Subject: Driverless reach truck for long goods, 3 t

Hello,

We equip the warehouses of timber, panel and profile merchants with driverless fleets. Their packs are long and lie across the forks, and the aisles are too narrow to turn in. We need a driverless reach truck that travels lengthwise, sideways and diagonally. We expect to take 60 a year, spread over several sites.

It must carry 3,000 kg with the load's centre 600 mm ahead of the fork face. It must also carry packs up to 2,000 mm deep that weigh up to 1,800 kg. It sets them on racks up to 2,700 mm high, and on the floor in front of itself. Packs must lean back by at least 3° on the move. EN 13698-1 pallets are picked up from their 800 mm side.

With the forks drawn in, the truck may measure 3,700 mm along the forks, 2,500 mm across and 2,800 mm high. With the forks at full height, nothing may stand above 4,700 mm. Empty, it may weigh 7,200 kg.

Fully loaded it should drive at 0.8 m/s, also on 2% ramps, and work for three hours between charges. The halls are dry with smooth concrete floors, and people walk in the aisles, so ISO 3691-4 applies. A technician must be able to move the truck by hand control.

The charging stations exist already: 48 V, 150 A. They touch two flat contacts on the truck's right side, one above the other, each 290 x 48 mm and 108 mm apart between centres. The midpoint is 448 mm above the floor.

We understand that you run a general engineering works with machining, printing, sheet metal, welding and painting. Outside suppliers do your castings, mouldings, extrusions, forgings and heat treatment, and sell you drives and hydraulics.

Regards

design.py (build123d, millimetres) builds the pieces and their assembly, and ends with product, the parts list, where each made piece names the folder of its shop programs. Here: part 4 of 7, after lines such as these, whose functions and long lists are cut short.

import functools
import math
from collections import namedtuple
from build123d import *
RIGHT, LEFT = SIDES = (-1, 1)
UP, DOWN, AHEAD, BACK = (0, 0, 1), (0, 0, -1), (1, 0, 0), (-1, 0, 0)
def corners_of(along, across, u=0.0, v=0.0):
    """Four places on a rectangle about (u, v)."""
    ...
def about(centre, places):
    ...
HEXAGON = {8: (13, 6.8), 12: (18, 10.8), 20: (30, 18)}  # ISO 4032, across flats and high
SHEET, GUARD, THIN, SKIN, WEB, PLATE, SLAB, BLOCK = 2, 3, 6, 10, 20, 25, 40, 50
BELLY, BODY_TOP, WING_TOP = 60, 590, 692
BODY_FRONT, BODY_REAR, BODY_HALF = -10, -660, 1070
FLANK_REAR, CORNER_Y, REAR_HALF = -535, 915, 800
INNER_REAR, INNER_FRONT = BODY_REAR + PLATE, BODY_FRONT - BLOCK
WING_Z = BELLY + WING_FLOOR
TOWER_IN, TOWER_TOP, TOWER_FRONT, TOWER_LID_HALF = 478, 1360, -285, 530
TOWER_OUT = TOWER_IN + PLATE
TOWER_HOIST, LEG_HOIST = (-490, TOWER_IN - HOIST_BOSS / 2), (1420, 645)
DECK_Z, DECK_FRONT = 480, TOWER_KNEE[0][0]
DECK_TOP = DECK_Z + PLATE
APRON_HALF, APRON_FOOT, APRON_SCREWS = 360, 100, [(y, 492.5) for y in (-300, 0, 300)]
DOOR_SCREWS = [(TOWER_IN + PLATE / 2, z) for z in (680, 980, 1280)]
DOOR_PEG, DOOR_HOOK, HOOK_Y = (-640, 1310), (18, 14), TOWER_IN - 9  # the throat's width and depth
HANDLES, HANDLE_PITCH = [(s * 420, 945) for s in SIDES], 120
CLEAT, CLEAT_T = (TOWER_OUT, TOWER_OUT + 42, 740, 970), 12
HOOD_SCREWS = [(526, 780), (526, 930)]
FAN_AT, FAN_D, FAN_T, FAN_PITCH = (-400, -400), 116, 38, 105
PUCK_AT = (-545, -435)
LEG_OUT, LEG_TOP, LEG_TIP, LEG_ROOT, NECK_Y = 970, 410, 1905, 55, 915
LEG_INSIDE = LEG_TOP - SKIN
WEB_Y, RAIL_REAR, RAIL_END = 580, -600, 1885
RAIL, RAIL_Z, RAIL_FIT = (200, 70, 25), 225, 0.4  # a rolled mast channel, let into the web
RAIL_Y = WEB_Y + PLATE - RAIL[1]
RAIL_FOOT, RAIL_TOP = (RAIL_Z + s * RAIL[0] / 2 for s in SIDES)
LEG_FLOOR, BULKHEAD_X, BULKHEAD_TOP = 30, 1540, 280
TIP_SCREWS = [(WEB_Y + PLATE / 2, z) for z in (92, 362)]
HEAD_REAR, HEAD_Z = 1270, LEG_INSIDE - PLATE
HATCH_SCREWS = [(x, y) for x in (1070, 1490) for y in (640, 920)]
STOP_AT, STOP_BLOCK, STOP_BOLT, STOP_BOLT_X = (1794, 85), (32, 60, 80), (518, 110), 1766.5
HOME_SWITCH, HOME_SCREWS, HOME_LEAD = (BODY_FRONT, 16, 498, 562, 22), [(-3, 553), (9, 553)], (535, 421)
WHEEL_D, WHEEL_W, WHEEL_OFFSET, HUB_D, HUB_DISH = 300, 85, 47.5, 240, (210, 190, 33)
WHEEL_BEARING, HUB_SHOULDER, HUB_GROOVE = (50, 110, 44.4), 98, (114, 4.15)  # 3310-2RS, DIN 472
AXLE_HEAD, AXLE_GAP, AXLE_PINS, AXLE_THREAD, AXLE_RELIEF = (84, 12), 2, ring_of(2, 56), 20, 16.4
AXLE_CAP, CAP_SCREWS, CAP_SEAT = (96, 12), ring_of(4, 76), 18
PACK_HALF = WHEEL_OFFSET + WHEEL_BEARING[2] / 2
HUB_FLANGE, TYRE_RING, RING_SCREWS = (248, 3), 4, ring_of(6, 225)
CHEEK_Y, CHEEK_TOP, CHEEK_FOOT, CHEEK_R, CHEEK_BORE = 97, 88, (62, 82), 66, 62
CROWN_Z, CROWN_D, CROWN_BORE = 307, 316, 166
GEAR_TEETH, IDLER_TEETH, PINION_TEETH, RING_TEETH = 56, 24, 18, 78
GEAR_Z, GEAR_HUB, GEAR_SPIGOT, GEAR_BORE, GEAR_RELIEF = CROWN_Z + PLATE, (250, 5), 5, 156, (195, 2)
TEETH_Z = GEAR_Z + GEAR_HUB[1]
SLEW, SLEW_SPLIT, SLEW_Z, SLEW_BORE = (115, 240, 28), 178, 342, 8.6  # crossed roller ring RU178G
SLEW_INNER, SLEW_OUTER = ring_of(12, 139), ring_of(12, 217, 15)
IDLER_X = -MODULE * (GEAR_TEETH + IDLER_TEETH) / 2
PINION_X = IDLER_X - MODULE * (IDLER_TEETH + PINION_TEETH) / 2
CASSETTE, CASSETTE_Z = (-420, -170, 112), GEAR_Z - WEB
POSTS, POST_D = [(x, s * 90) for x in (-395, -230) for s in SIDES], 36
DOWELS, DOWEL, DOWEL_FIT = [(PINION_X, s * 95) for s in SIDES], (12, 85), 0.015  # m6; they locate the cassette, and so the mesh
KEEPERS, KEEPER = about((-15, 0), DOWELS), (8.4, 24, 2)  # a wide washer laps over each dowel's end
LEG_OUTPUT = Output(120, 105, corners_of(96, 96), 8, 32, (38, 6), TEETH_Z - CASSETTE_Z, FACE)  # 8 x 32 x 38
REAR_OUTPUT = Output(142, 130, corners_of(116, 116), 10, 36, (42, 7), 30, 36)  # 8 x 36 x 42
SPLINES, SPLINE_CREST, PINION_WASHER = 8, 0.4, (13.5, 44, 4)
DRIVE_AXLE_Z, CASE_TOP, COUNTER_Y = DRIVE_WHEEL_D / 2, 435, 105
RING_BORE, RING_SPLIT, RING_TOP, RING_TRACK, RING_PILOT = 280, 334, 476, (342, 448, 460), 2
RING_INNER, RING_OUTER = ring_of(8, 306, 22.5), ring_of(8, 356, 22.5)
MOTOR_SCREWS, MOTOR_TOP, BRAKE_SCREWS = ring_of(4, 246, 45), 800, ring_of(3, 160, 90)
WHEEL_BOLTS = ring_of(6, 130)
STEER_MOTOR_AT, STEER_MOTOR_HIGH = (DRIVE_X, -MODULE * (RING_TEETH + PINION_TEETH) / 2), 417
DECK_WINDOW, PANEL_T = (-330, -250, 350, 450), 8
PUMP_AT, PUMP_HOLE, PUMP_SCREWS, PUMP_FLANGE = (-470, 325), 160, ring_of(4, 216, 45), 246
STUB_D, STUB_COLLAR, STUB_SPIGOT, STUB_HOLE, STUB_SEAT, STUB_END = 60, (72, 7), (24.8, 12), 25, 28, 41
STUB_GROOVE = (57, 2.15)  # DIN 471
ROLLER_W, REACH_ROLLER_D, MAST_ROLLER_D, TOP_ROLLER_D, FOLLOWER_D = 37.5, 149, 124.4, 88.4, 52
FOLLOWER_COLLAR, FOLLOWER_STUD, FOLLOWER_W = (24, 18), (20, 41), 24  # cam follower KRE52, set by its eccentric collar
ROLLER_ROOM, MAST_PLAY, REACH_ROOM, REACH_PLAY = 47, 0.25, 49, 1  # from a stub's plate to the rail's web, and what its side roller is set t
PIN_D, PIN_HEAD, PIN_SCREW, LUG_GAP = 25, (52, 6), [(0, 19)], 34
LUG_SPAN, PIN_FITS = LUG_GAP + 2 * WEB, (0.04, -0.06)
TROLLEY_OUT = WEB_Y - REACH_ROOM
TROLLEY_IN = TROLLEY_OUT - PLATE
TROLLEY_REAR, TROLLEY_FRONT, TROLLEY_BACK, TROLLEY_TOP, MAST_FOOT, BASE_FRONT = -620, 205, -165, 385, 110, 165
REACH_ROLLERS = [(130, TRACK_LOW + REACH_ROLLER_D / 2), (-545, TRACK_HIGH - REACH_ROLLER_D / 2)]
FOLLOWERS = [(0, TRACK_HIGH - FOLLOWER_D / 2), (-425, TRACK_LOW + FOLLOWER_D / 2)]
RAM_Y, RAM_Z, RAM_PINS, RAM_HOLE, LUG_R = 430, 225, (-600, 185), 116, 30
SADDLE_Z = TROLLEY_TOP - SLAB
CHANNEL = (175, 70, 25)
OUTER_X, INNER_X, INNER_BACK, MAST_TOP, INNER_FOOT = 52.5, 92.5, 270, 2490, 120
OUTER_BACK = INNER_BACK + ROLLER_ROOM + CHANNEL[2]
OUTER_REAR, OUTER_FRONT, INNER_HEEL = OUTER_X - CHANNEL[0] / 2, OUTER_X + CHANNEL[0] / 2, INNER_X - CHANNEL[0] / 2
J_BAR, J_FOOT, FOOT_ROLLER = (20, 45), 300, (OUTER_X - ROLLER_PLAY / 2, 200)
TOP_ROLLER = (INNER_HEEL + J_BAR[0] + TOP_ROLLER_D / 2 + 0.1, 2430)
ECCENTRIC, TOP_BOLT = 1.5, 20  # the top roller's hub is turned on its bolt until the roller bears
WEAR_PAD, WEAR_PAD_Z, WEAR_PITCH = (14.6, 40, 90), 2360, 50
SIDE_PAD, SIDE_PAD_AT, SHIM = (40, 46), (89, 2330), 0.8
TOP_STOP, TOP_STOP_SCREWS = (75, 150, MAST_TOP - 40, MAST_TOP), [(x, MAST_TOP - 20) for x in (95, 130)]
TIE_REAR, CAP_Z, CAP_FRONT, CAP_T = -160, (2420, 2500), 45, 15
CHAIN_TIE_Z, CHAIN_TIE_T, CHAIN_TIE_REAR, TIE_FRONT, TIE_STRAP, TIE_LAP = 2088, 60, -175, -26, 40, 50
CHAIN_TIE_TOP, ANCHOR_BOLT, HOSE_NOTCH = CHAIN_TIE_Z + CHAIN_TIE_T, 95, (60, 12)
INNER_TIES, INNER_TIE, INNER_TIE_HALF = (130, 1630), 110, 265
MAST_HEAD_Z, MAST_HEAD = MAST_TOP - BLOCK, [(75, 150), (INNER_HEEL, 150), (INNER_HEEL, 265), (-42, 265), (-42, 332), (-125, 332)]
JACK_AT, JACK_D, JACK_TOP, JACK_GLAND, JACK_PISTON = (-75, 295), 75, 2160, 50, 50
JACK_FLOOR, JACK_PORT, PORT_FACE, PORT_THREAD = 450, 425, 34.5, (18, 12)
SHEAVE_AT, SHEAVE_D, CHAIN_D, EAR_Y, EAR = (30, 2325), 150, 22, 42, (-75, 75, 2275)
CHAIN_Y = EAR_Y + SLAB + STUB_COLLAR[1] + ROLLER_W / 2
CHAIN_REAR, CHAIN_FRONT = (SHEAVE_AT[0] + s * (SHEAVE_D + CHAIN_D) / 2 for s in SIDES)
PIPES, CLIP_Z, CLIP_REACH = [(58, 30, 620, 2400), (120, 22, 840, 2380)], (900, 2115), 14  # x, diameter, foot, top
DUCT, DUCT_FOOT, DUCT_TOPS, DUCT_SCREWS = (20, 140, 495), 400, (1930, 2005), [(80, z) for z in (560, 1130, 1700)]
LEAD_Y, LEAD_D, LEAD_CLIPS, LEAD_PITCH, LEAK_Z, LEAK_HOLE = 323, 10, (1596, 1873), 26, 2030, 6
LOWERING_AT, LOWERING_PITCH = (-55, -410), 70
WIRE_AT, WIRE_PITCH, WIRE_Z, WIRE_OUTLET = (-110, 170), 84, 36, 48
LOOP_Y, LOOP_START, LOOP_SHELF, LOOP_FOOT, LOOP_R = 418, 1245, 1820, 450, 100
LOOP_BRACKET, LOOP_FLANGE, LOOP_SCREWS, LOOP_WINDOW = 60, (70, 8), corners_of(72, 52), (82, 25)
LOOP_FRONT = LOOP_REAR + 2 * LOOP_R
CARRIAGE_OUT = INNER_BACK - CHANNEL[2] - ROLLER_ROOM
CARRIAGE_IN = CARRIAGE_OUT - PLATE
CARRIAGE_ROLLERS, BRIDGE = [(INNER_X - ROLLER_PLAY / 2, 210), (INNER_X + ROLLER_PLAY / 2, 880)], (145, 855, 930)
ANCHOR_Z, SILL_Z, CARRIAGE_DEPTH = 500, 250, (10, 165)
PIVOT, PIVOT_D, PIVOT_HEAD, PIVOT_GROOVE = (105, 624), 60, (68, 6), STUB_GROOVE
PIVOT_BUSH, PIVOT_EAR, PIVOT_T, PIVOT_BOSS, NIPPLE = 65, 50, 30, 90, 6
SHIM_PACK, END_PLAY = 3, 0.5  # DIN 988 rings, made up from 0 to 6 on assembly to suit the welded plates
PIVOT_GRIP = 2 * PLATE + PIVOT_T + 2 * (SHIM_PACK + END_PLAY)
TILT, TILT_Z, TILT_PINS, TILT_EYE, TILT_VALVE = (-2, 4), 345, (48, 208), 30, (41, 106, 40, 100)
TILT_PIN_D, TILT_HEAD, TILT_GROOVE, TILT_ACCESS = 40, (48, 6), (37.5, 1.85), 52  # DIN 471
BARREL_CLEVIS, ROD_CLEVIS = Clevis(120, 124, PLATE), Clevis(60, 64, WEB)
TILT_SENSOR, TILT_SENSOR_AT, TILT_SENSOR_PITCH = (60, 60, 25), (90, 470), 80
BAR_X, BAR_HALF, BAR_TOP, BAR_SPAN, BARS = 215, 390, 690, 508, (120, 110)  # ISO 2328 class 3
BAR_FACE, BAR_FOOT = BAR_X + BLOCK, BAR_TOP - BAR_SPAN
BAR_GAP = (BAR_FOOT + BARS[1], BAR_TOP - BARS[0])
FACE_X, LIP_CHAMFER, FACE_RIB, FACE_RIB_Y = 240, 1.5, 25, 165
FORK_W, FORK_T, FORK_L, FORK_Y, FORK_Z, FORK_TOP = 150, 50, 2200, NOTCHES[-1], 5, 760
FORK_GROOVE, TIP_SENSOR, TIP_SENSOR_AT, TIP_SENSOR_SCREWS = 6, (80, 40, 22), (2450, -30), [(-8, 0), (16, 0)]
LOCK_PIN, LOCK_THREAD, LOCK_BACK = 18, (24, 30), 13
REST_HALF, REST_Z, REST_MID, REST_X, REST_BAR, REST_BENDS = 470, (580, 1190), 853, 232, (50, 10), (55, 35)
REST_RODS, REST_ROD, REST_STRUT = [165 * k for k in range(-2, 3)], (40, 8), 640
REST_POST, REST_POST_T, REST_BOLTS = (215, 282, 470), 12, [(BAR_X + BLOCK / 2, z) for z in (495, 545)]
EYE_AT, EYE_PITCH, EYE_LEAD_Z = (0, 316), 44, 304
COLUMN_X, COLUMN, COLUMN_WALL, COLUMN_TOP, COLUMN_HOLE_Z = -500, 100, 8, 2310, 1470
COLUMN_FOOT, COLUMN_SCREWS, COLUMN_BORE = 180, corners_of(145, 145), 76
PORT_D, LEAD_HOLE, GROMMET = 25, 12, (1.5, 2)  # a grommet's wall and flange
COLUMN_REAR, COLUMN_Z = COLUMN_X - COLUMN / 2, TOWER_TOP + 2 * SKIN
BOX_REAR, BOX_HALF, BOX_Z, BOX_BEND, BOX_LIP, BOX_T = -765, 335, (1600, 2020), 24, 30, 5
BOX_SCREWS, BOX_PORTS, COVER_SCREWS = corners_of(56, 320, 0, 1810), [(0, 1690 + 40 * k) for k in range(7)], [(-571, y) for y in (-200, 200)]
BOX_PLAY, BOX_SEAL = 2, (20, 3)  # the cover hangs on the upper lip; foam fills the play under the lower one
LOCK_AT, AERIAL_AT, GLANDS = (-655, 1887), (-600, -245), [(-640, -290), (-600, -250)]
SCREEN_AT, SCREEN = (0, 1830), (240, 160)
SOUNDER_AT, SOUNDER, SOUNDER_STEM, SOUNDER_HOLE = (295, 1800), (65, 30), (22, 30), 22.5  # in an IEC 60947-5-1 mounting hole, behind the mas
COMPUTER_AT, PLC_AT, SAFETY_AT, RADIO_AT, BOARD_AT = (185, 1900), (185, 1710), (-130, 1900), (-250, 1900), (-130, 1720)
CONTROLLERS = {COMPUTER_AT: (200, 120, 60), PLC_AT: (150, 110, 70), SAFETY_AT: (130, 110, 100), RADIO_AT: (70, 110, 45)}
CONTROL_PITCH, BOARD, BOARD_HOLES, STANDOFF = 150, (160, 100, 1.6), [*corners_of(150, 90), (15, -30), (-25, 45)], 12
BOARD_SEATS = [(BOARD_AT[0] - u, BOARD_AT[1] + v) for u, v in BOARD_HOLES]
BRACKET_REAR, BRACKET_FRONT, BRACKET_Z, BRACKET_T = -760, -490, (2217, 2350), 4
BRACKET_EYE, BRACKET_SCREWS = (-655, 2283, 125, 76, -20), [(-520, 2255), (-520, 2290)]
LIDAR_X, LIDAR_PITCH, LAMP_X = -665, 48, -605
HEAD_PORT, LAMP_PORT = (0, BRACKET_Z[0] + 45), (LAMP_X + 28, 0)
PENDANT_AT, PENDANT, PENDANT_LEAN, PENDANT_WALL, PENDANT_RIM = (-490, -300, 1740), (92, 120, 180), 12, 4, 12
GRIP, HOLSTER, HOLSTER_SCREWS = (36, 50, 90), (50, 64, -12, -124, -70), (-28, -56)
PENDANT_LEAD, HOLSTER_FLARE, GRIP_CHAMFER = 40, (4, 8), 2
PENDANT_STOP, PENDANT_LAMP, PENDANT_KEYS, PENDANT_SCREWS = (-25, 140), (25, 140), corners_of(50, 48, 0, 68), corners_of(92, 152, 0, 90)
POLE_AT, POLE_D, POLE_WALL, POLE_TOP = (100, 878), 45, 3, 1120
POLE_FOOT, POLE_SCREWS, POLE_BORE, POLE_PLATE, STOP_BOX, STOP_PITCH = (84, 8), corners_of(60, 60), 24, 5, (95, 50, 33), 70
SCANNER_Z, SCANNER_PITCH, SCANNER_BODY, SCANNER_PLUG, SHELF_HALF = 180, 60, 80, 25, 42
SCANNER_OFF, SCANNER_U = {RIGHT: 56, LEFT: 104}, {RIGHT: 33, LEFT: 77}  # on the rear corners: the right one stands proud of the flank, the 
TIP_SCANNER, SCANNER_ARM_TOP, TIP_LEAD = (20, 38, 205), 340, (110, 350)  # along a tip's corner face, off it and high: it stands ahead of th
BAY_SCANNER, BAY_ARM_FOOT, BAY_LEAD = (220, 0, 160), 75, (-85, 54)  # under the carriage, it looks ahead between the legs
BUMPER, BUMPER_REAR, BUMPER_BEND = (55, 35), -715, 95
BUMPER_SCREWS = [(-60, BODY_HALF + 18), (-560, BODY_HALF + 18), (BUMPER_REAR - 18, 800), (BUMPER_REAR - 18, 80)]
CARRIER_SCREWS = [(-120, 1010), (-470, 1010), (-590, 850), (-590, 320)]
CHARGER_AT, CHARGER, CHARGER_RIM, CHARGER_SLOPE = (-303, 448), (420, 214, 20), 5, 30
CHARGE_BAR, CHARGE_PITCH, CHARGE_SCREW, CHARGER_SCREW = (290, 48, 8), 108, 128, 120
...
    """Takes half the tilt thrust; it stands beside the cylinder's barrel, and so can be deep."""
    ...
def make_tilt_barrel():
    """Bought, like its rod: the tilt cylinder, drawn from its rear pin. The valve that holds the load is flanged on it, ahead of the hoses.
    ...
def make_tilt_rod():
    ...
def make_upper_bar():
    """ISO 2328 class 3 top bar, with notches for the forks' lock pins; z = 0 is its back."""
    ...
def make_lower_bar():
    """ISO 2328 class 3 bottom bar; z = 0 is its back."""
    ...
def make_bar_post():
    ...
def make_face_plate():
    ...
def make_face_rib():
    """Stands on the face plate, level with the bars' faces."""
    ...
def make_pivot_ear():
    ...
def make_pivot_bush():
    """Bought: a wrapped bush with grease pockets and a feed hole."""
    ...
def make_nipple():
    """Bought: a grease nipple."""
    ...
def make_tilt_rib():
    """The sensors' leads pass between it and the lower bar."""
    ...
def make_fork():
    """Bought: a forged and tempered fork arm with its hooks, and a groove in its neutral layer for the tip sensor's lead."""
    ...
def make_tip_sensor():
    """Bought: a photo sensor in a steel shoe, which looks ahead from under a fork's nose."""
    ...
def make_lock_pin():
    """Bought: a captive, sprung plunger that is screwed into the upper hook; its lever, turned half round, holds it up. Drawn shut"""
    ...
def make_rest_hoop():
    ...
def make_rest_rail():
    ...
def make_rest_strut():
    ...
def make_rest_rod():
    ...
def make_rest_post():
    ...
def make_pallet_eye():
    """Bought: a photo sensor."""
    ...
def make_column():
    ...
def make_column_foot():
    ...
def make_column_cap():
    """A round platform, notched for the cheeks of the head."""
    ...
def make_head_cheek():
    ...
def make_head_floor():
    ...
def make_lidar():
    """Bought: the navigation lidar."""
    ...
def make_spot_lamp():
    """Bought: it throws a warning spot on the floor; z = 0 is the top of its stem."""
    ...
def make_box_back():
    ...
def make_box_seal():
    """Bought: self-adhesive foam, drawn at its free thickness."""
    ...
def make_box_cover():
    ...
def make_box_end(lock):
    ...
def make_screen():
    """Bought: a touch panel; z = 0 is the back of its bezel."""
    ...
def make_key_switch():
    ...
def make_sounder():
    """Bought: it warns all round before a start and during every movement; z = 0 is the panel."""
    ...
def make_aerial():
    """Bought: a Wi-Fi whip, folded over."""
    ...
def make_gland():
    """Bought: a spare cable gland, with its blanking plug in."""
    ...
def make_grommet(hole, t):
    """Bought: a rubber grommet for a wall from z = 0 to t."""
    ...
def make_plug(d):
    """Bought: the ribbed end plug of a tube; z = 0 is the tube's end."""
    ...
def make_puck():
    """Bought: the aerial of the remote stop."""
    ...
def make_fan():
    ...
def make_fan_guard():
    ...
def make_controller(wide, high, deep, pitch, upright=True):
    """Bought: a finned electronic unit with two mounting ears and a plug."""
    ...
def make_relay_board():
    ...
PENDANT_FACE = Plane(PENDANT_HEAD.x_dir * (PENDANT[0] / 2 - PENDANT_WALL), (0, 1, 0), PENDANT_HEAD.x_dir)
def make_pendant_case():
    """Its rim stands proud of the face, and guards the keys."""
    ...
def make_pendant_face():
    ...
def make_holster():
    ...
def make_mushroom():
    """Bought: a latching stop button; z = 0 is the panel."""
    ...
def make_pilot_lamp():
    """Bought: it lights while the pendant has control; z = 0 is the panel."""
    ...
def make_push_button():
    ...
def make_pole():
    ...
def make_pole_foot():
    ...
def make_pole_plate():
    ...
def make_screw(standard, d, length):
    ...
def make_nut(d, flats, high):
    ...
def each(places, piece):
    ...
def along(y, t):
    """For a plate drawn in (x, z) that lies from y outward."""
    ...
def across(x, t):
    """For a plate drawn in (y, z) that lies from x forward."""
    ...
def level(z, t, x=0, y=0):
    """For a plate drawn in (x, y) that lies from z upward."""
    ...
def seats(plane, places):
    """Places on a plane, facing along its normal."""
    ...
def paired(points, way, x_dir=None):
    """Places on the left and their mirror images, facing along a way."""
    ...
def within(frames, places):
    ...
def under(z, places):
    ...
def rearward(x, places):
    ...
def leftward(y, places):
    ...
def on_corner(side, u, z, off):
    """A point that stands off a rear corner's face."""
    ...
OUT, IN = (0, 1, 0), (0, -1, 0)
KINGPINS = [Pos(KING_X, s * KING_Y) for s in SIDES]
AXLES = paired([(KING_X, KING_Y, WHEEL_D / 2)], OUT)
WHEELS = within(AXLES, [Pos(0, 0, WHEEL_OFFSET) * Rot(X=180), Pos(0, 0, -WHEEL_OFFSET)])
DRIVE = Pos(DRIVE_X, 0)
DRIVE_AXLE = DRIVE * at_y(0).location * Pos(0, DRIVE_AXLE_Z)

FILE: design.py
REAR_GEARMOTOR = Plane((*STEER_MOTOR_AT, DECK_TOP), OUT, DOWN).location
GEARMOTORS = [*within(KINGPINS, [Pos(PINION_X, 0, CASSETTE_Z)]), REAR_GEARMOTOR]
OUTPUTS = [LEG_OUTPUT, LEG_OUTPUT, REAR_OUTPUT]
PINIONS = [motor * Pos(0, 0, output.shoulder) for motor, output in zip(GEARMOTORS, OUTPUTS)]
PINION_TOPS = [pinion * Pos(0, 0, output.face) for pinion, output in zip(PINIONS, OUTPUTS)]
AXLE_CAPS = within(AXLES, [Rot(X=180) * Pos(0, 0, CHEEK_Y + PLATE)])
REACH_STUBS = paired([(x, TROLLEY_OUT, z) for x, z in REACH_ROLLERS], OUT)
MAST_STUBS = paired([(FOOT_ROLLER[0], INNER_BACK, FOOT_ROLLER[1])], OUT, UP) + paired([(x, CARRIAGE_OUT, z) for x, z in CARRIAGE_ROLLERS], OUT, UP)
SHEAVE_STUBS = paired([(SHEAVE_AT[0], EAR_Y + SLAB, SHEAVE_AT[1])], OUT)
PULLEY_STUB = facing((SHEAVE_AT[0], -EAR_Y, SHEAVE_AT[1]), OUT).location
STUBS = [*REACH_STUBS, *MAST_STUBS, *SHEAVE_STUBS, PULLEY_STUB]
SIDE_ROLLERS = within(REACH_STUBS, [Pos(0, 0, REACH_ROOM - REACH_PLAY)]) + within(MAST_STUBS, [Pos(0, 0, ROLLER_ROOM - MAST_PLAY)])
TOP_ROLLERS = paired([(TOP_ROLLER[0], OUTER_BACK - CHANNEL[2], TOP_ROLLER[1])], IN, UP)
FOLLOWER_SEATS = paired([(x, TROLLEY_OUT, z) for x, z in FOLLOWERS], OUT)
PAD_SEATS = paired([(SIDE_PAD_AT[0], OUTER_BACK - CHANNEL[2], SIDE_PAD_AT[1])], IN)
RAM, TILT_RAM = Pos(RAM_PINS[1], RAM_Y, RAM_Z) * Rot(Z=180), Pos(TILT_PINS[0], 0, TILT_Z)
LUG_LEVELS = (RAM_Z - LUG_SPAN / 2, RAM_Z + LUG_GAP / 2)
CLEVIS_PINS = [Pos(x, RAM_Y, RAM_Z + LUG_SPAN / 2) for x in RAM_PINS]
CLEVISES = [BARREL_CLEVIS, ROD_CLEVIS]
TILT_SEATS = [at_y(-clevis.gap / 2 - clevis.rib).location * Pos(x, TILT_Z) for x, clevis in zip(TILT_PINS, CLEVISES)]
TILT_GROOVES = [seat * Pos(0, 0, -tilt_grip(clevis)) for seat, clevis in zip(TILT_SEATS, CLEVISES)]
PIVOT_PINS = paired([(PIVOT[0], CARRIAGE_OUT + PLATE, PIVOT[1])], OUT)
PIVOT_Y = CARRIAGE_IN - SHIM_PACK - END_PLAY - PIVOT_T
FORKS = paired([(0, FORK_Y, 0)], UP)
TIP_SENSORS = within(FORKS, [NOSE.location])
JACKS = paired([(*JACK_AT, MAST_FOOT)], UP)
BURST_VALVES = [facing((JACK_AT[0] - PORT_FACE, s * JACK_AT[1], JACK_PORT), BACK, way).location for s, way in zip(SIDES, (IN, UP))]
ANCHORS = paired([(CHAIN_REAR, CHAIN_Y, CHAIN_TIE_TOP)], UP) + paired([(CHAIN_FRONT, CHAIN_Y, ANCHOR_Z + BLOCK)], UP)
ANCHOR_NUTS = [anchor * Pos(0, 0, z) for anchor, t in zip(ANCHORS, (CHAIN_TIE_T, CHAIN_TIE_T, BLOCK, BLOCK)) for z in (0, -t - HEXAGON[20][1])]
PIPE_CLIPS = [[Pos(x, -OUTER_BACK - d / 2 - 2, z) for z in CLIP_Z] for x, d, *_ in PIPES]
LEAD_X = OUTER_FRONT + LEAD_D / 2 + 2
LEAD_SEATS = seats(at_x(OUTER_FRONT), [(LEAD_Y, z) for z in LEAD_CLIPS])
LOOP_ENDS = [at_x(TOWER_FRONT).location * Pos(LOOP_Y, LOOP_START), facing((LOOP_FRONT, LOOP_Y, LOOP_SHELF), DOWN, OUT).location]
TOWER_SOCKETS = paired([(*TOWER_HOIST, TOWER_TOP)], UP)
WIRE_ENCODERS = paired([(*WIRE_AT, TROLLEY_TOP)], UP)
BAYS = paired([(*BAY_AT, 0)], UP)
BAY_STOP_SEATS = [bay * Plane((x - s * BAY_STOP[2] / 2, s * (BAY[1] / 2 + BAY_PLAY), WING_Z), (0, s, 0), (s, 0, 0)).location for bay in BAYS for x in BAY_STOPS for s in SIDES]
TANK, TANK_LID = BAYS[1] * Pos(0, 0, TANK_Z), BAYS[1] * Pos(0, 0, BAY_TOP)
SUCTION = TANK * at_y(-BAY[1] / 2).location * Pos(*SUCTION_AT)
CLEANING = TANK_LID * Pos(*CLEANING_AT, GASKET - GASKET_SQUEEZE)
POLES = paired([(*POLE_AT, LEG_TOP)], UP)
STOP_BOXES = within(POLES, [Pos(0, 0, POLE_TOP - LEG_TOP + POLE_PLATE)])
REAR_SCANNERS = [Plane(on_corner(s, SCANNER_U[s], SCANNER_Z, SCANNER_OFF[s]), (CORNER.z_dir.X, s * CORNER.z_dir.Y, 0), UP).location for s in SIDES]
TIP_EYE = TIP_CORNER.from_local_coords((TIP_SCANNER[0], TIP_SCANNER[2], TIP_SCANNER[1]))
SCANNER_ARMS = [*[Plane((TIP_EYE.X, s * TIP_EYE.Y, TIP_EYE.Z), (TIP_CORNER.z_dir.X, s * TIP_CORNER.z_dir.Y, 0), UP).location for s in SIDES], Pos(*BAY_SCANNER)]
SCANNERS = [*REAR_SCANNERS, *within(SCANNER_ARMS, [Rot(Z=90)])]
CHARGER_SEAT = at_y(-BODY_HALF).location * Pos(*CHARGER_AT)
CHARGE_BARS = within([CHARGER_SEAT], seats(at_z(CHARGER[2]), upright_pair(CHARGE_PITCH)))
BOX_INSIDE, PANEL_FACE, POWER_FACE = COLUMN_REAR - BOX_T, TOWER_FRONT - SKIN - PANEL_T, at_y(-TOWER_OUT - PANEL_T)
BOARD_X = COLUMN_REAR - STANDOFF
PENDANT_SEAT = Pos(*PENDANT_AT)
PENDANT_PANEL = PENDANT_SEAT * PENDANT_FACE.offset(PENDANT_WALL).location
TIP_BOLTS = paired([tuple(TIP_BOLT.origin)], tuple(TIP_BOLT.z_dir))
HOOD_CORNERS = [Plane((FLANK_REAR, -BODY_HALF, 0), (-CORNER_WAY.X, CORNER_WAY.Y, 0), (CORNER_WAY.Y, CORNER_WAY.X, 0)).location, CORNER.location * Pos(0, 0, -SHEET)]
DUCT_SLOPE = Vector(DUCT[0] - DUCT[1] + 10, 0, DUCT_TOPS[1] - DUCT_TOPS[0])
DUCT_LID = Plane((DUCT[1] - 10, (OUTER_BACK + DUCT[2]) / 2, DUCT_TOPS[0]), DUCT_SLOPE, (-DUCT_SLOPE.Z, 0, DUCT_SLOPE.X)).location

if __name__ == "__main__":
    cap, sunk, button, bolt, tapping = (functools.partial(make_screw, s) for s in ("ISO4762", "ISO10642", "ISO7380", "ISO4017", "TAPPING"))
    race = make_ring(STUB_D, 80, STUB_SEAT, STUB_COLLAR[1])
    assembly = Compound(children=[
        at_x(BODY_REAR).location * make_rear_wall(),  # Rear wall-1
        *each(across(INNER_FRONT, BLOCK), make_front_wall()),  # Front wall
        Location() * make_flank(RIGHT),  # Right flank-1
        Location() * make_flank(LEFT),  # Left flank-1
        Pos(0, 0, BELLY) * make_wing_floor(RIGHT),  # Right wing floor-1
        Pos(0, 0, BELLY) * make_wing_floor(LEFT),  # Left wing floor-1
        Pos(0, 0, BELLY) * make_bay_floor(RIGHT),  # Right bay floor-1
        Pos(0, 0, BELLY) * make_bay_floor(LEFT),  # Left bay floor-1
        along(TOWER_IN, PLATE)[0] * make_tower_side(RIGHT),  # Right tower side-1
        along(TOWER_IN, PLATE)[1] * make_tower_side(LEFT),  # Left tower side-1
        Location() * make_tower_front(),  # Tower front-1
        Pos(0, 0, TOWER_TOP) * make_tower_lid(),  # Tower lid-1
        *each(TOWER_SOCKETS, make_hoist_boss()),  # Hoist boss
        *each(TOWER_SOCKETS, make_hoist_plug()),  # Tower plug
        *each(paired([(*LEG_HOIST, LEG_INSIDE)], UP), make_hoist_plug()),  # Leg plug
        Pos(0, 0, DECK_Z) * make_drive_deck(),  # Drive deck-1
        at_x(DECK_FRONT).location * make_apron(),  # Apron-1
        *each(seats(at_x(DECK_FRONT + GUARD), APRON_SCREWS), button(8, 16)),  # Apron screw
        *each(across(BODY_FRONT - SHEET - CLEAT_T, CLEAT_T), make_hood_cleat()),  # Hood cleat
        *each(along(WEB_Y, PLATE), make_leg_web()),  # Leg web
        *each([Plane((RAIL_REAR, s * (WEB_Y + PLATE), RAIL_Z), (0, 0, s), AHEAD).location for s in SIDES], make_reach_rail()),  # Reach rail
        *each(paired([(RAIL_REAR, (RAIL_Y + WEB_Y) / 2, (RAIL_TOP + LEG_INSIDE) / 2)], UP), make_rail_filler()),  # Rail filler
        Location() * make_leg_skin(RIGHT),  # Right leg skin-1
        Location() * make_leg_skin(LEFT),  # Left leg skin-1
        *each(level(BELLY, LEG_FLOOR), make_leg_floor()),  # Leg floor
        *each(along(NECK_Y - SKIN, SKIN), make_leg_neck()),  # Leg neck
        *each(across(LEG_ROOT, SKIN), make_leg_root()),  # Leg root
        *each(across(BULKHEAD_X, SKIN), make_bulkhead()),  # Bulkhead
        KINGPINS[0] * Pos(0, 0, HEAD_Z) * make_leg_head(RIGHT),  # Right leg head-1
        KINGPINS[1] * Pos(0, 0, HEAD_Z) * make_leg_head(LEFT),  # Left leg head-1
        *each(level(BELLY - GUARD, GUARD), make_hatch()),  # Hatch
        *each(paired([(x, y, BELLY - GUARD) for x, y in HATCH_SCREWS], DOWN), button(8, 16)),  # Hatch screw
        Location() * make_tip_cover(RIGHT),  # Right tip cover-1
        Location() * make_tip_cover(LEFT),  # Left tip cover-1
        *each(paired([(LEG_TIP, y, z) for y, z in TIP_SCREWS], AHEAD), button(8, 20)),  # Tip screw
        *each(TIP_BOLTS, button(10, 20)),  # Tip corner screw
        *each([Plane((STOP_AT[0], s * WEB_Y, RAIL_FOOT), (s, 0, 0), (0, -s, 0)).location for s in SIDES], make_overrun_stop()),  # Overrun stop
        *each(paired([(STOP_AT[0], WEB_Y - STOP_BLOCK[2], STOP_AT[1])], IN), cap(16, 100)),  # Overrun screw
        *each(paired([(STOP_BOLT_X, *STOP_BOLT)], BACK), bolt(12, 60)),  # Overrun bolt
        *each(paired([(STOP_AT[0] - STOP_BLOCK[0] / 2, *STOP_BOLT)], BACK), make_nut(12, *HEXAGON[12])),  # Overrun nut
        Location() * make_home_switch(),  # Home switch-1
        *each(seats(at_z(LEG_TOP + HOME_SWITCH[4]), [(x, -y) for x, y in HOME_SCREWS]), cap(4, 30)),  # Home screw
        *each([BAYS[1] * Pos(0, 0, WING_Z + k * WEIGHT[2]) for k in range(WEIGHT_COUNT)], make_wing_weight()),  # Wing counterweight
        at_y(BAY_WEIGHT_Y + BAY_WEIGHT[2] / 2).location * Pos(0, BELLY + BLOCK) * make_bay_weight(),  # Bay counterweight-1
        *each(under(BELLY, [(x, BAY_WEIGHT_Y) for x in BAY_WEIGHT_BOLTS]), bolt(20, 80)),  # Counterweight bolt
        Location() * make_hood_skin(RIGHT),  # Right hood skin-1
        Location() * make_hood_skin(LEFT),  # Left hood skin-1
        Location() * make_hood_front(RIGHT),  # Right hood front-1
        Location() * make_hood_front(LEFT),  # Left hood front-1
        *each(across(BODY_REAR, SHEET), make_hood_back()),  # Hood back
        *each(HOOD_CORNERS, make_hood_corner()),  # Hood corner
        *each(paired([(BODY_FRONT, y, z) for y, z in HOOD_SCREWS], AHEAD), button(6, 12)),  # Hood screw
        at_x(BODY_REAR - GUARD).location * make_rear_door(),  # Rear door-1
        *each(paired([(BODY_REAR - GUARD, y, z) for y, z in DOOR_SCREWS], BACK), button(8, 20)),  # Door screw
        *each(along(HOOK_Y, THIN), make_door_hook()),  # Door hook
        *each(paired([(DOOR_PEG[0], TOWER_IN, DOOR_PEG[1])], IN), cap(10, 20)),  # Door peg screw
        *each(rearward(BODY_REAR - GUARD, HANDLES), make_handle()),  # Door handle
        *each(seats(at_x(BODY_REAR), [hole for handle in HANDLES for hole in upright_pair(HANDLE_PITCH, handle)]), button(6, 12)),  # Handle screw
        *each(level(BELLY - THIN, THIN), make_bumper_carrier()),  # Bumper carrier
        *each(paired([(x, y, BELLY - THIN) for x, y in CARRIER_SCREWS], DOWN), button(10, 20)),  # Carrier screw
        *each(level(BELLY, BUMPER[1]), make_bumper()),  # Bumper
        *each(paired([(x, y, BELLY - THIN) for x, y in BUMPER_SCREWS], DOWN), button(6, 20)),  # Bumper screw
        *each(within(KINGPINS, [Pos(0, 0, CROWN_Z)]), make_fork_crown()),  # Fork crown
        *each(within(KINGPINS, along(CHEEK_Y, PLATE)), make_fork_cheek()),  # Fork cheek
        *each(within(KINGPINS, [Pos(0, 0, GEAR_Z)]), make_steering_gear()),  # Steering gear
        *each(within(KINGPINS, [Pos(0, 0, SLEW_Z)]), make_slew_ring(True)),  # Slew outer ring
        *each(within(KINGPINS, [Pos(0, 0, SLEW_Z)]), make_slew_ring(False)),  # Slew inner ring
        *each(within(KINGPINS, [Pos(0, 0, SLEW_Z + SLEW[2])]), make_ring_seat()),  # Ring seat
        *each(within(KINGPINS, seats(at_z(SLEW_Z + SLEW[2] - SLEW_BORE), SLEW_OUTER)), cap(8, 45)),  # Crown screw
        *each(within(KINGPINS, under(SLEW_Z + SLEW_BORE, SLEW_INNER)), cap(8, 45)),  # Slew screw
        *each(WHEELS, make_wheel_hub()),  # Wheel hub
        *each(WHEELS, make_tyre()),  # Tyre
        *each(within(WHEELS, [Pos(0, 0, WHEEL_W / 2)]), make_tyre_ring()),  # Tyre ring
        *each(within(WHEELS, seats(at_z(WHEEL_W / 2 + TYRE_RING), RING_SCREWS)), sunk(5, 12)),  # Tyre screw
        *each(WHEELS, make_ring(80.1, WHEEL_BEARING[1], WHEEL_BEARING[2], -WHEEL_BEARING[2] / 2)),  # Wheel bearing outer
        *each(WHEELS, make_ring(WHEEL_BEARING[0], 80, WHEEL_BEARING[2], -WHEEL_BEARING[2] / 2)),  # Wheel bearing inner
        *each(WHEELS, make_circlip(96, HUB_GROOVE[0], 4, WHEEL_BEARING[2] / 2, 97)),  # Hub circlip
        *each(within(AXLES, [Rot(X=180) * Pos(0, 0, PACK_HALF)]), make_wheel_spacer()),  # Wheel spacer
        *each(AXLES, make_centre_spacer()),  # Centre spacer
        *each(within(AXLES, [Pos(0, 0, CHEEK_Y + PLATE + AXLE_GAP)]), make_axle()),  # Axle
        *each(AXLE_CAPS, make_axle_cap()),  # Axle cap
        *each(within(AXLE_CAPS, seats(at_z(AXLE_CAP[1]), CAP_SCREWS)), sunk(6, 25)),  # Axle cap screw
        *each(within(KINGPINS, [Pos(0, 0, CASSETTE_Z)]), make_cassette()),  # Cassette
        *each(within(KINGPINS, seats(at_z(CASSETTE_Z + WEB), POSTS)), make_cassette_post()),  # Cassette post
        *each(within(KINGPINS, under(CASSETTE_Z, POSTS)), cap(16, 80)),  # Cassette screw
        *each(within(KINGPINS, seats(at_z(CASSETTE_Z), DOWELS)), make_dowel()),  # Cassette dowel
        *each(within(KINGPINS, under(CASSETTE_Z, KEEPERS)), make_ring(*KEEPER)),  # Keeper washer
        *each(within(KINGPINS, under(CASSETTE_Z - KEEPER[2], KEEPERS)), cap(8, 16)),  # Keeper screw
        *each(within(KINGPINS, [Pos(IDLER_X, 0, TEETH_Z) * Rot(Z=180 / IDLER_TEETH)]), make_idler()),  # Idler
        *each(within(KINGPINS, [Pos(IDLER_X, 0, TEETH_Z)]), make_idler_bush()),  # Idler bush
        *each(within(KINGPINS, [Pos(IDLER_X, 0, GEAR_Z)]), make_idler_pin()),  # Idler pin
        *each(within(KINGPINS, under(CASSETTE_Z, [(IDLER_X, 0)])), make_ring(13, 35, 5)),  # Idler washer
        *each(within(KINGPINS, under(CASSETTE_Z - 5, [(IDLER_X, 0)])), cap(12, 30)),  # Idler screw
        *each(GEARMOTORS[:2], make_gearmotor_case(LEG_OUTPUT)),  # Leg gearmotor
        *each(GEARMOTORS[:2], make_gearmotor_shaft(LEG_OUTPUT)),  # Leg gearmotor shaft
        *each(within(GEARMOTORS[:2], seats(at_z(WEB), LEG_OUTPUT.screws)), cap(LEG_OUTPUT.thread, 35)),  # Leg gearmotor screw
        REAR_GEARMOTOR * make_gearmotor_case(REAR_OUTPUT),  # Rear gearmotor-1
        REAR_GEARMOTOR * make_gearmotor_shaft(REAR_OUTPUT),  # Rear gearmotor shaft-1
        *each(within([REAR_GEARMOTOR], under(-15, REAR_OUTPUT.screws)), cap(REAR_OUTPUT.thread, 35)),  # Rear gearmotor screw
        *each(PINIONS[:2], make_pinion(LEG_OUTPUT)),  # Pinion
        PINIONS[2] * make_pinion(REAR_OUTPUT),  # Rear pinion-1
        *each(PINION_TOPS, make_ring(*PINION_WASHER)),  # Pinion washer
        *each(within(PINION_TOPS, [Pos(0, 0, PINION_WASHER[2])]), cap(12, 30)),  # Pinion screw
        DRIVE * make_drive_ring_inner(),  # Drive ring inner-1
        DRIVE * make_drive_ring_outer(),  # Drive ring outer-1
        *each(within([DRIVE], seats(at_z(DECK_TOP), RING_INNER)), cap(12, 45)),  # Deck screw
        *each(within([DRIVE], seats(at_z(RING_TOP - 11), RING_OUTER)), cap(10, 50)),  # Drive ring screw
        DRIVE * make_gearbox_case(),  # Gearbox case-1
        DRIVE * make_gearbox_pinion(),  # Gearbox pinion-1
        DRIVE * Pos(0, COUNTER_Y) * make_countershaft(),  # Gearbox countershaft-1
        DRIVE_AXLE * make_wheel_shaft(),  # Gearbox wheel shaft-1
        DRIVE_AXLE * make_drive_wheel(),  # Drive wheel-1
        *each(within([DRIVE_AXLE], seats(at_z(26), WHEEL_BOLTS)), cap(12, 35)),  # Wheel bolt
        DRIVE * Pos(0, 0, CASE_TOP) * make_traction_stator(),  # Traction stator-1
        DRIVE * Pos(0, 0, CASE_TOP) * make_traction_rotor(),  # Traction rotor-1
        *each(within([DRIVE], seats(at_z(CASE_TOP + 18), MOTOR_SCREWS)), cap(10, 35)),  # Traction screw
        DRIVE * Pos(0, 0, MOTOR_TOP) * make_brake(),  # Brake-1
        DRIVE * Pos(0, 0, MOTOR_TOP) * make_ring(28, 130, 10, 8),  # Brake disc-1
        *each(within([DRIVE], seats(at_z(MOTOR_TOP + 65), BRAKE_SCREWS)), cap(8, 80)),  # Brake screw
        Pos(*PUMP_AT, DECK_TOP) * make_pump_motor(),  # Pump motor-1
        *each(seats(at_z(DECK_TOP + 16), about(PUMP_AT, PUMP_SCREWS)), cap(10, 35)),  # Pump screw
        Pos(0, 0, MAST_FOOT - SLAB) * make_trolley_base(),  # Trolley base-1
        *each(along(TROLLEY_IN, PLATE), make_trolley_side()),  # Trolley side
        at_x(TROLLEY_BACK).location * make_trolley_back(),  # Trolley back-1
        Pos(0, 0, SADDLE_Z) * make_saddle(),  # Saddle-1
        *each([Pos(RAM_PINS[0], RAM_Y, z) for z in LUG_LEVELS], make_wall_lug()),  # Wall lug
        *each([Pos(RAM_PINS[1], RAM_Y, z) for z in LUG_LEVELS], make_trolley_lug()),  # Trolley lug
        RAM * make_ram_barrel(),  # Reach barrel-1
        RAM * make_ram_stage(0),  # Outer reach stage-1
        RAM * make_ram_stage(1),  # Inner reach stage-1
        RAM * make_ram_rod(),  # Reach rod-1
        RAM * make_port_block(),  # Reach port block-1
        *each(CLEVIS_PINS, make_clevis_pin()),  # Clevis pin
        *each(within(CLEVIS_PINS, seats(at_z(PIN_HEAD[1]), PIN_SCREW)), cap(6, 16)),  # Clevis screw
        *each(STUBS, make_stub()),  # Stub shaft
        *each(STUBS, make_circlip(STUB_GROOVE[0], 69, 2, STUB_COLLAR[1] + STUB_SEAT, 69)),  # Stub circlip
        *each(SIDE_ROLLERS, make_side_roller()),  # Side roller
        *each(REACH_STUBS, race),  # Reach roller race
        *each(REACH_STUBS, make_reach_roller()),  # Reach roller
        *each(MAST_STUBS, race),  # Mast roller race
        *each(MAST_STUBS, make_mast_roller()),  # Mast roller
        *each(SHEAVE_STUBS, race),  # Sheave race
        *each(SHEAVE_STUBS, make_chain_sheave()),  # Chain sheave
        PULLEY_STUB * make_hose_pulley(),  # Hose pulley-1
        *each(FOLLOWER_SEATS, make_follower_stud()),  # Preload stud
        *each(FOLLOWER_SEATS, make_ring(36.1, FOLLOWER_D, FOLLOWER_W, 0.8)),  # Preload roller

        *each(within(FOLLOWER_SEATS, under(-PLATE, ORIGIN)), make_nut(FOLLOWER_STUD[0], 30, 16)),  # Preload nut
        Pos(OUTER_X, -OUTER_BACK, MAST_FOOT) * make_outer_rail(RIGHT),  # Right outer rail-1
        Pos(OUTER_X, OUTER_BACK, MAST_FOOT) * Rot(Z=180) * make_outer_rail(LEFT),  # Left outer rail-1
        Pos(0, 0, CHAIN_TIE_Z) * make_chain_tie(),  # Chain tie-1
        *each(along(OUTER_BACK, CAP_T), make_cap_side()),  # Cap side
        at_x(TIE_REAR).location * make_cap_bar(),  # Cap bar-1
        *each(along(OUTER_BACK, THIN), make_cap_web()),  # Cap web
        *each(TOP_ROLLERS, make_roller_hub()),  # Top roller hub
        *each(TOP_ROLLERS, make_ring(55.1, TOP_ROLLER_D, 38, 4)),  # Top roller
        *each(paired([(TOP_ROLLER[0], OUTER_BACK, TOP_ROLLER[1] + ECCENTRIC)], OUT), bolt(TOP_BOLT, 55)),  # Top roller bolt
        *each([Plane((OUTER_REAR + CHANNEL[2] + (s > 0) * WEAR_PAD[0], s * (OUTER_BACK - CHANNEL[2] - WEAR_PAD[1] / 2), WEAR_PAD_Z), UP, (-s, 0, 0)).location for s in SIDES], make_wear_pad()),  # Wear pad
        *each(paired([(OUTER_REAR + CHANNEL[2] + WEAR_PAD[0] / 2, OUTER_BACK, z) for _, z in upright_pair(WEAR_PITCH, (0, WEAR_PAD_Z))], OUT), button(6, 40)),  # Wear pad screw
        *each(PAD_SEATS, make_pad_shim()),  # Pad shim
        *each(within(PAD_SEATS, [Pos(0, 0, SHIM)]), make_side_pad()),  # Side pad
        *each(within(PAD_SEATS, under(-CHANNEL[2], ORIGIN)), button(10, 45)),  # Pad screw
        *each(JACKS, make_jack_barrel()),  # Lift barrel
        *each(JACKS, make_jack_rod()),  # Lift rod
        *each(BURST_VALVES, make_burst_valve()),  # Burst valve
        *each(paired([(*JACK_AT, MAST_FOOT - SLAB)], DOWN), sunk(12, 60)),  # Barrel screw
        *each(paired([(*JACK_AT, MAST_TOP)], UP), sunk(12, 70)),  # Rod screw
        Pos(INNER_X, -INNER_BACK, INNER_FOOT) * make_inner_rail(RIGHT),  # Right inner rail-1
        Pos(INNER_X, INNER_BACK, INNER_FOOT) * Rot(Z=180) * make_inner_rail(LEFT),  # Left inner rail-1
        *each(paired([(INNER_HEEL + J_BAR[0] / 2, INNER_BACK + J_BAR[1] / 2, J_FOOT)], UP), make_j_bar()),  # Rail flange
        *each(seats(at_x(INNER_HEEL - PLATE), [(0, z) for z in INNER_TIES]), make_inner_tie()),  # Inner tie
        *each(along(INNER_BACK - CHANNEL[2] - PLATE, PLATE), make_top_stop()),  # Top stop
        *each(paired([(x, INNER_BACK - CHANNEL[2] - PLATE, z) for x, z in TOP_STOP_SCREWS], IN), cap(12, 45)),  # Top stop screw
        Pos(0, 0, MAST_HEAD_Z) * make_mast_head(),  # Mast head-1
        *each(across(INNER_HEEL - PLATE, PLATE), make_head_gusset()),  # Head gusset
        *each(along(EAR_Y, SLAB), make_sheave_ear()),  # Sheave ear
        *each(ANCHORS, make_chain_anchor()),  # Chain anchor
        *each(ANCHOR_NUTS, make_nut(20, *HEXAGON[20])),  # Anchor nut
        Pos(PIPES[0][0], PIPE_CLIPS[0][0].position.Y, PIPES[0][2]) * make_pipe(0),  # Leak oil pipe-1
        Pos(PIPES[1][0], PIPE_CLIPS[1][0].position.Y, PIPES[1][2]) * make_pipe(1),  # Conduit-1
        Pos(PIPES[0][0], PIPE_CLIPS[0][0].position.Y, PIPES[0][3]) * make_pipe_cap(),  # Pipe cap-1
        Pos(PIPES[1][0], PIPE_CLIPS[1][0].position.Y, PIPES[1][3]) * make_plug(PIPES[1][1]),  # Conduit plug-1
        *each(PIPE_CLIPS[0], make_clip(PIPES[0][1])),  # Pipe clip
        *each(PIPE_CLIPS[1], make_clip(PIPES[1][1])),  # Conduit clip
        *each(LEAD_SEATS, make_lead_clip()),  # Lead clip
        *each(seats(at_y(-OUTER_BACK - 4), [(x - d / 2 - CLIP_REACH, z) for x, d, *_ in PIPES for z in CLIP_Z]), button(8, 16)),  # Clip screw
        *each(within(LEAD_SEATS, seats(at_z(2), pair(LEAD_PITCH))), button(5, 10)),  # Lead clip screw
        Location() * make_hose_duct(),  # Hose duct-1
        DUCT_LID * make_duct_lid(),  # Duct lid-1
        Pos(0, 0, LOOP_SHELF) * make_duct_shelf(),  # Duct shelf-1
        *each(LOOP_ENDS, make_loop_bracket()),  # Energy chain bracket
        *each(within(LOOP_ENDS, seats(at_z(LOOP_FLANGE[1]), LOOP_SCREWS)), cap(6, 16)),  # Energy chain screw
        *each(leftward(OUTER_BACK + GUARD, DUCT_SCREWS), button(8, 16)),  # Duct screw
        Pos(*LOWERING_AT, TROLLEY_TOP) * make_lowering_valve(),  # Lowering valve-1
        *each(seats(at_z(TROLLEY_TOP + 20), pair(LOWERING_PITCH, LOWERING_AT)), cap(8, 35)),  # Lowering screw
        WIRE_ENCODERS[0] * make_wire_encoder(BACK),  # Reach encoder-1
        WIRE_ENCODERS[1] * make_wire_encoder(UP),  # Lift encoder-1
        *each(within(WIRE_ENCODERS, seats(at_z(4), upright_pair(WIRE_PITCH))), cap(6, 16)),  # Encoder screw
        *each(along(CARRIAGE_IN, PLATE), make_carriage_side()),  # Carriage side
        *each(within(PIVOT_PINS, [Pos(0, 0, -PLATE)]), make_pivot_boss()),  # Pivot boss
        at_x(BRIDGE[0]).location * make_carriage_bridge(),  # Carriage bridge-1
        Pos(0, 0, SILL_Z) * make_carriage_sill(),  # Carriage sill-1
        Pos(0, 0, ANCHOR_Z) * make_anchor_plate(),  # Anchor plate-1
        *each(along(BARREL_CLEVIS.gap / 2, BARREL_CLEVIS.rib), make_carriage_rib()),  # Carriage rib
        TILT_RAM * make_tilt_barrel(),  # Tilt barrel-1
        TILT_RAM * make_tilt_rod(),  # Tilt rod-1
        TILT_SEATS[0] * make_tilt_pin(BARREL_CLEVIS),  # Tilt barrel pin-1
        TILT_SEATS[1] * make_tilt_pin(ROD_CLEVIS),  # Tilt pin-1
        *each(TILT_GROOVES, make_ring(TILT_PIN_D + 0.1, 50, SHIM_PACK, END_PLAY)),  # Tilt shim
        *each(TILT_GROOVES, make_circlip(TILT_GROOVE[0], 46, 1.75, -1.8, 46)),  # Tilt circlip
        *each(PIVOT_PINS, make_pivot_pin()),  # Pivot pin
        *each(within(PIVOT_PINS, [Pos(0, 0, z) for z in (-2 * PLATE - SHIM_PACK, END_PLAY - PIVOT_GRIP)]), make_ring(PIVOT_D + 0.1, 75, SHIM_PACK)),  # Pivot shim
        *each(PIVOT_PINS, make_circlip(PIVOT_GROOVE[0], 69, 2, -PIVOT_GRIP - 2.1, 69)),  # Pivot circlip
        *each(within(along(PIVOT_Y, PIVOT_T), [Pos(*PIVOT)]), make_pivot_bush()),  # Pivot bush
        *each(along(PIVOT_Y, PIVOT_T), make_pivot_ear()),  # Pivot ear
        *each(paired([(PIVOT[0], PIVOT_Y + PIVOT_T / 2, PIVOT[1] + PIVOT_EAR)], UP), make_nipple()),  # Grease nipple
        at_x(BAR_X).location * Pos(0, BAR_TOP) * make_upper_bar(),  # Upper bar-1
        at_x(BAR_X).location * Pos(0, BAR_FOOT) * make_lower_bar(),  # Lower bar-1
        *each(along(BAR_HALF - PLATE, PLATE), make_bar_post()),  # Bar post
        at_x(FACE_X).location * make_face_plate(),  # Face plate-1
        *each(along(ROD_CLEVIS.gap / 2, ROD_CLEVIS.rib), make_tilt_rib()),  # Tilt rib
        *each(paired([((FACE_X + WEB + BAR_FACE) / 2, FACE_RIB_Y, BAR_GAP[0])], UP), make_face_rib()),  # Face rib
        rearward(FACE_X, [TILT_SENSOR_AT])[0] * make_controller(*TILT_SENSOR, TILT_SENSOR_PITCH),  # Tilt sensor-1
        *each(rearward(FACE_X - 3, upright_pair(TILT_SENSOR_PITCH, TILT_SENSOR_AT)), button(5, 10)),  # Tilt sensor screw
        *each(FORKS, make_fork()),  # Fork
        *each(TIP_SENSORS, make_tip_sensor()),  # Tip sensor
        *each(within(TIP_SENSORS, seats(at_z(TIP_SENSOR[2]), TIP_SENSOR_SCREWS)), sunk(5, 30)),  # Tip sensor screw
        *each(paired([(BAR_FACE - LOCK_BACK, FORK_Y, FORK_TOP)], UP), make_lock_pin()),  # Lock pin
        at_x(REST_X).location * make_rest_hoop(),  # Backrest hoop-1
        at_y(REST_HALF - REST_BAR[1]).location * Pos(REST_X + REST_BAR[0] / 2, REST_MID + REST_BAR[1] / 2) * make_rest_rail(),  # Backrest rail-1
        *each(paired([(REST_X + REST_BAR[0] / 2, BAR_HALF + REST_POST_T, REST_STRUT)], OUT), make_rest_strut()),  # Backrest strut
        *each([Pos(REST_X + REST_BAR[0] / 2, y, REST_MID + REST_BAR[1]) for y in REST_RODS], make_rest_rod()),  # Backrest rod
        *each(along(BAR_HALF, REST_POST_T), make_rest_post()),  # Backrest post
        *each(paired([(x, BAR_HALF + REST_POST_T, z) for x, z in REST_BOLTS], OUT), cap(16, 35)),  # Backrest screw
        at_x(FACE_X + WEB).location * Pos(*EYE_AT) * make_pallet_eye(),  # Pallet sensor-1
        *each(seats(at_x(FACE_X + WEB + 3), pair(EYE_PITCH, EYE_AT)), cap(4, 12)),  # Pallet sensor screw
        Pos(COLUMN_X, 0, COLUMN_Z) * make_column(),  # Column-1
        Pos(COLUMN_X, 0, COLUMN_Z - SKIN) * make_column_foot(),  # Column foot-1
        Pos(COLUMN_X, 0, COLUMN_TOP) * make_column_cap(),  # Column cap-1
        *each(seats(at_z(COLUMN_Z), about((COLUMN_X, 0), COLUMN_SCREWS)), button(10, 20)),  # Column screw
        *each(along(COLUMN / 2, BRACKET_T), make_head_cheek()),  # Head cheek
        Pos(0, 0, BRACKET_Z[0]) * make_head_floor(),  # Head floor-1
        *each(paired([(x, COLUMN / 2 + BRACKET_T, z) for x, z in BRACKET_SCREWS], OUT), button(8, 12)),  # Bracket screw
        Pos(LIDAR_X, 0, BRACKET_Z[0] + BRACKET_T) * make_lidar(),  # Lidar-1
        *each(under(BRACKET_Z[0], upright_pair(LIDAR_PITCH, (LIDAR_X, 0))), cap(4, 12)),  # Lidar screw
        Pos(LAMP_X, 0, BRACKET_Z[0]) * make_spot_lamp(),  # Spot lamp-1
        Pos(LAMP_X, 0, BRACKET_Z[0] + BRACKET_T) * button(8, 16),  # Lamp screw-1
        Location() * make_box_back(),  # Box back-1
        *each(rearward(BOX_INSIDE, BOX_SCREWS), button(8, 16)),  # Box screw
        *each(seats(at_x(BOX_INSIDE), BOX_PORTS), make_grommet(PORT_D, BOX_T + COLUMN_WALL)),  # Port grommet
        at_x(COLUMN_REAR).location * Pos(*HEAD_PORT) * make_grommet(PORT_D, COLUMN_WALL),  # Head grommet-1
        Pos(*LAMP_PORT, BRACKET_Z[0]) * make_grommet(LEAD_HOLE, BRACKET_T),  # Lamp grommet-1
        at_x(BOX_INSIDE).location * Pos(PENDANT_AT[1], PENDANT_AT[2] + PENDANT_LEAD) * make_grommet(LEAD_HOLE, BOX_T),  # Pendant grommet-1
        at_x(COLUMN_REAR).location * Pos(*SOUNDER_AT) * make_sounder(),  # Sounder-1
        rearward(BOX_INSIDE, [SOUNDER_AT])[0] * make_nut(SOUNDER_STEM[0], 30, 6),  # Sounder nut-1
        Pos(0, 0, BOX_Z[0] + SHEET + BOX_PLAY) * make_box_seal(),  # Box seal-1
        Location() * make_box_cover(),  # Box cover-1
        along(BOX_HALF - SHEET, SHEET)[0] * make_box_end(True),  # Right box end-1
        along(BOX_HALF - SHEET, SHEET)[1] * make_box_end(False),  # Left box end-1
        *each(seats(at_z(BOX_Z[1]), COVER_SCREWS) + under(BOX_Z[0], COVER_SCREWS), button(5, 10)),  # Cover screw
        rearward(BOX_REAR, [SCREEN_AT])[0] * make_screen(),  # Touch panel-1
        *each(seats(at_x(BOX_REAR + SHEET), corners_of(SCREEN[0] + 18, SCREEN[1] + 18, *SCREEN_AT)), cap(4, 8)),  # Touch panel screw
        at_y(-BOX_HALF).location * Pos(*LOCK_AT) * make_key_switch(),  # Key switch-1
        leftward(SHEET - BOX_HALF, [LOCK_AT])[0] * make_nut(22, 30, 6),  # Key switch nut-1
        Pos(*AERIAL_AT, BOX_Z[1]) * make_aerial(),  # Aerial-1
        *each(under(BOX_Z[0], GLANDS), make_gland()),  # Gland
        *each(under(BOX_Z[1] - SHEET, [AERIAL_AT]) + seats(at_z(BOX_Z[0] + SHEET), GLANDS), make_nut(12, 18, 6)),  # Gland nut
        rearward(BOX_INSIDE, [COMPUTER_AT])[0] * make_controller(*CONTROLLERS[COMPUTER_AT], CONTROL_PITCH),  # Navigation computer-1
        rearward(BOX_INSIDE, [PLC_AT])[0] * make_controller(*CONTROLLERS[PLC_AT], CONTROL_PITCH),  # Vehicle controller-1
        rearward(BOX_INSIDE, [SAFETY_AT])[0] * make_controller(*CONTROLLERS[SAFETY_AT], CONTROL_PITCH),  # Safety controller-1
        rearward(BOX_INSIDE, [RADIO_AT])[0] * make_controller(*CONTROLLERS[RADIO_AT], CONTROL_PITCH),  # Remote stop receiver-1
        *each(rearward(BOX_INSIDE - 3, [hole for unit in CONTROLLERS for hole in upright_pair(CONTROL_PITCH, unit)]), button(5, 8)),  # Controller screw
        *each(rearward(COLUMN_REAR, BOARD_SEATS), make_ring(3, 4.2, STANDOFF)),  # Standoff
        rearward(BOARD_X, [BOARD_AT])[0] * make_relay_board(),  # Relay board-1
        *each(rearward(BOARD_X - BOARD[2], BOARD_SEATS), cap(3, 6)),  # Board screw
        PENDANT_SEAT * make_holster(),  # Holster-1
        *each(rearward(BOX_INSIDE, [(PENDANT_AT[1], PENDANT_AT[2] + z) for z in HOLSTER_SCREWS]), tapping(4.2, 16)),  # Holster screw
        PENDANT_SEAT * make_pendant_case(),  # Pendant case-1
        PENDANT_SEAT * PENDANT_FACE.location * make_pendant_face(),  # Pendant face-1
        *each(within([PENDANT_PANEL], seats(Plane.XY, PENDANT_SCREWS)), tapping(2.9, 13)),  # Pendant screw
        PENDANT_PANEL * Pos(*PENDANT_STOP) * make_mushroom(),  # Pendant stop-1
        *each(within([PENDANT_PANEL], seats(Plane.XY, PENDANT_KEYS)), make_push_button()),  # Pendant button
        PENDANT_PANEL * Pos(*PENDANT_LAMP) * make_pilot_lamp(),  # Pendant lamp-1
        Pos(*PUCK_AT, TOWER_TOP + SKIN) * make_puck(),  # Remote stop aerial-1
        Pos(*FAN_AT, TOWER_TOP - FAN_T) * make_fan(),  # Fan-1
        Pos(*FAN_AT, TOWER_TOP - FAN_T - SHEET) * make_fan_guard(),  # Fan guard-1
        *each(under(TOWER_TOP - FAN_T - SHEET, about(FAN_AT, corners_of(FAN_PITCH, FAN_PITCH))), cap(4, 45)),  # Fan screw
        *each(POLES, make_pole_foot()),  # Pole foot
        *each(within(POLES, [Pos(0, 0, POLE_FOOT[1])]), make_pole()),  # Pole
        *each(within(STOP_BOXES, [Pos(0, 0, -POLE_PLATE)]), make_pole_plate()),  # Pole plate
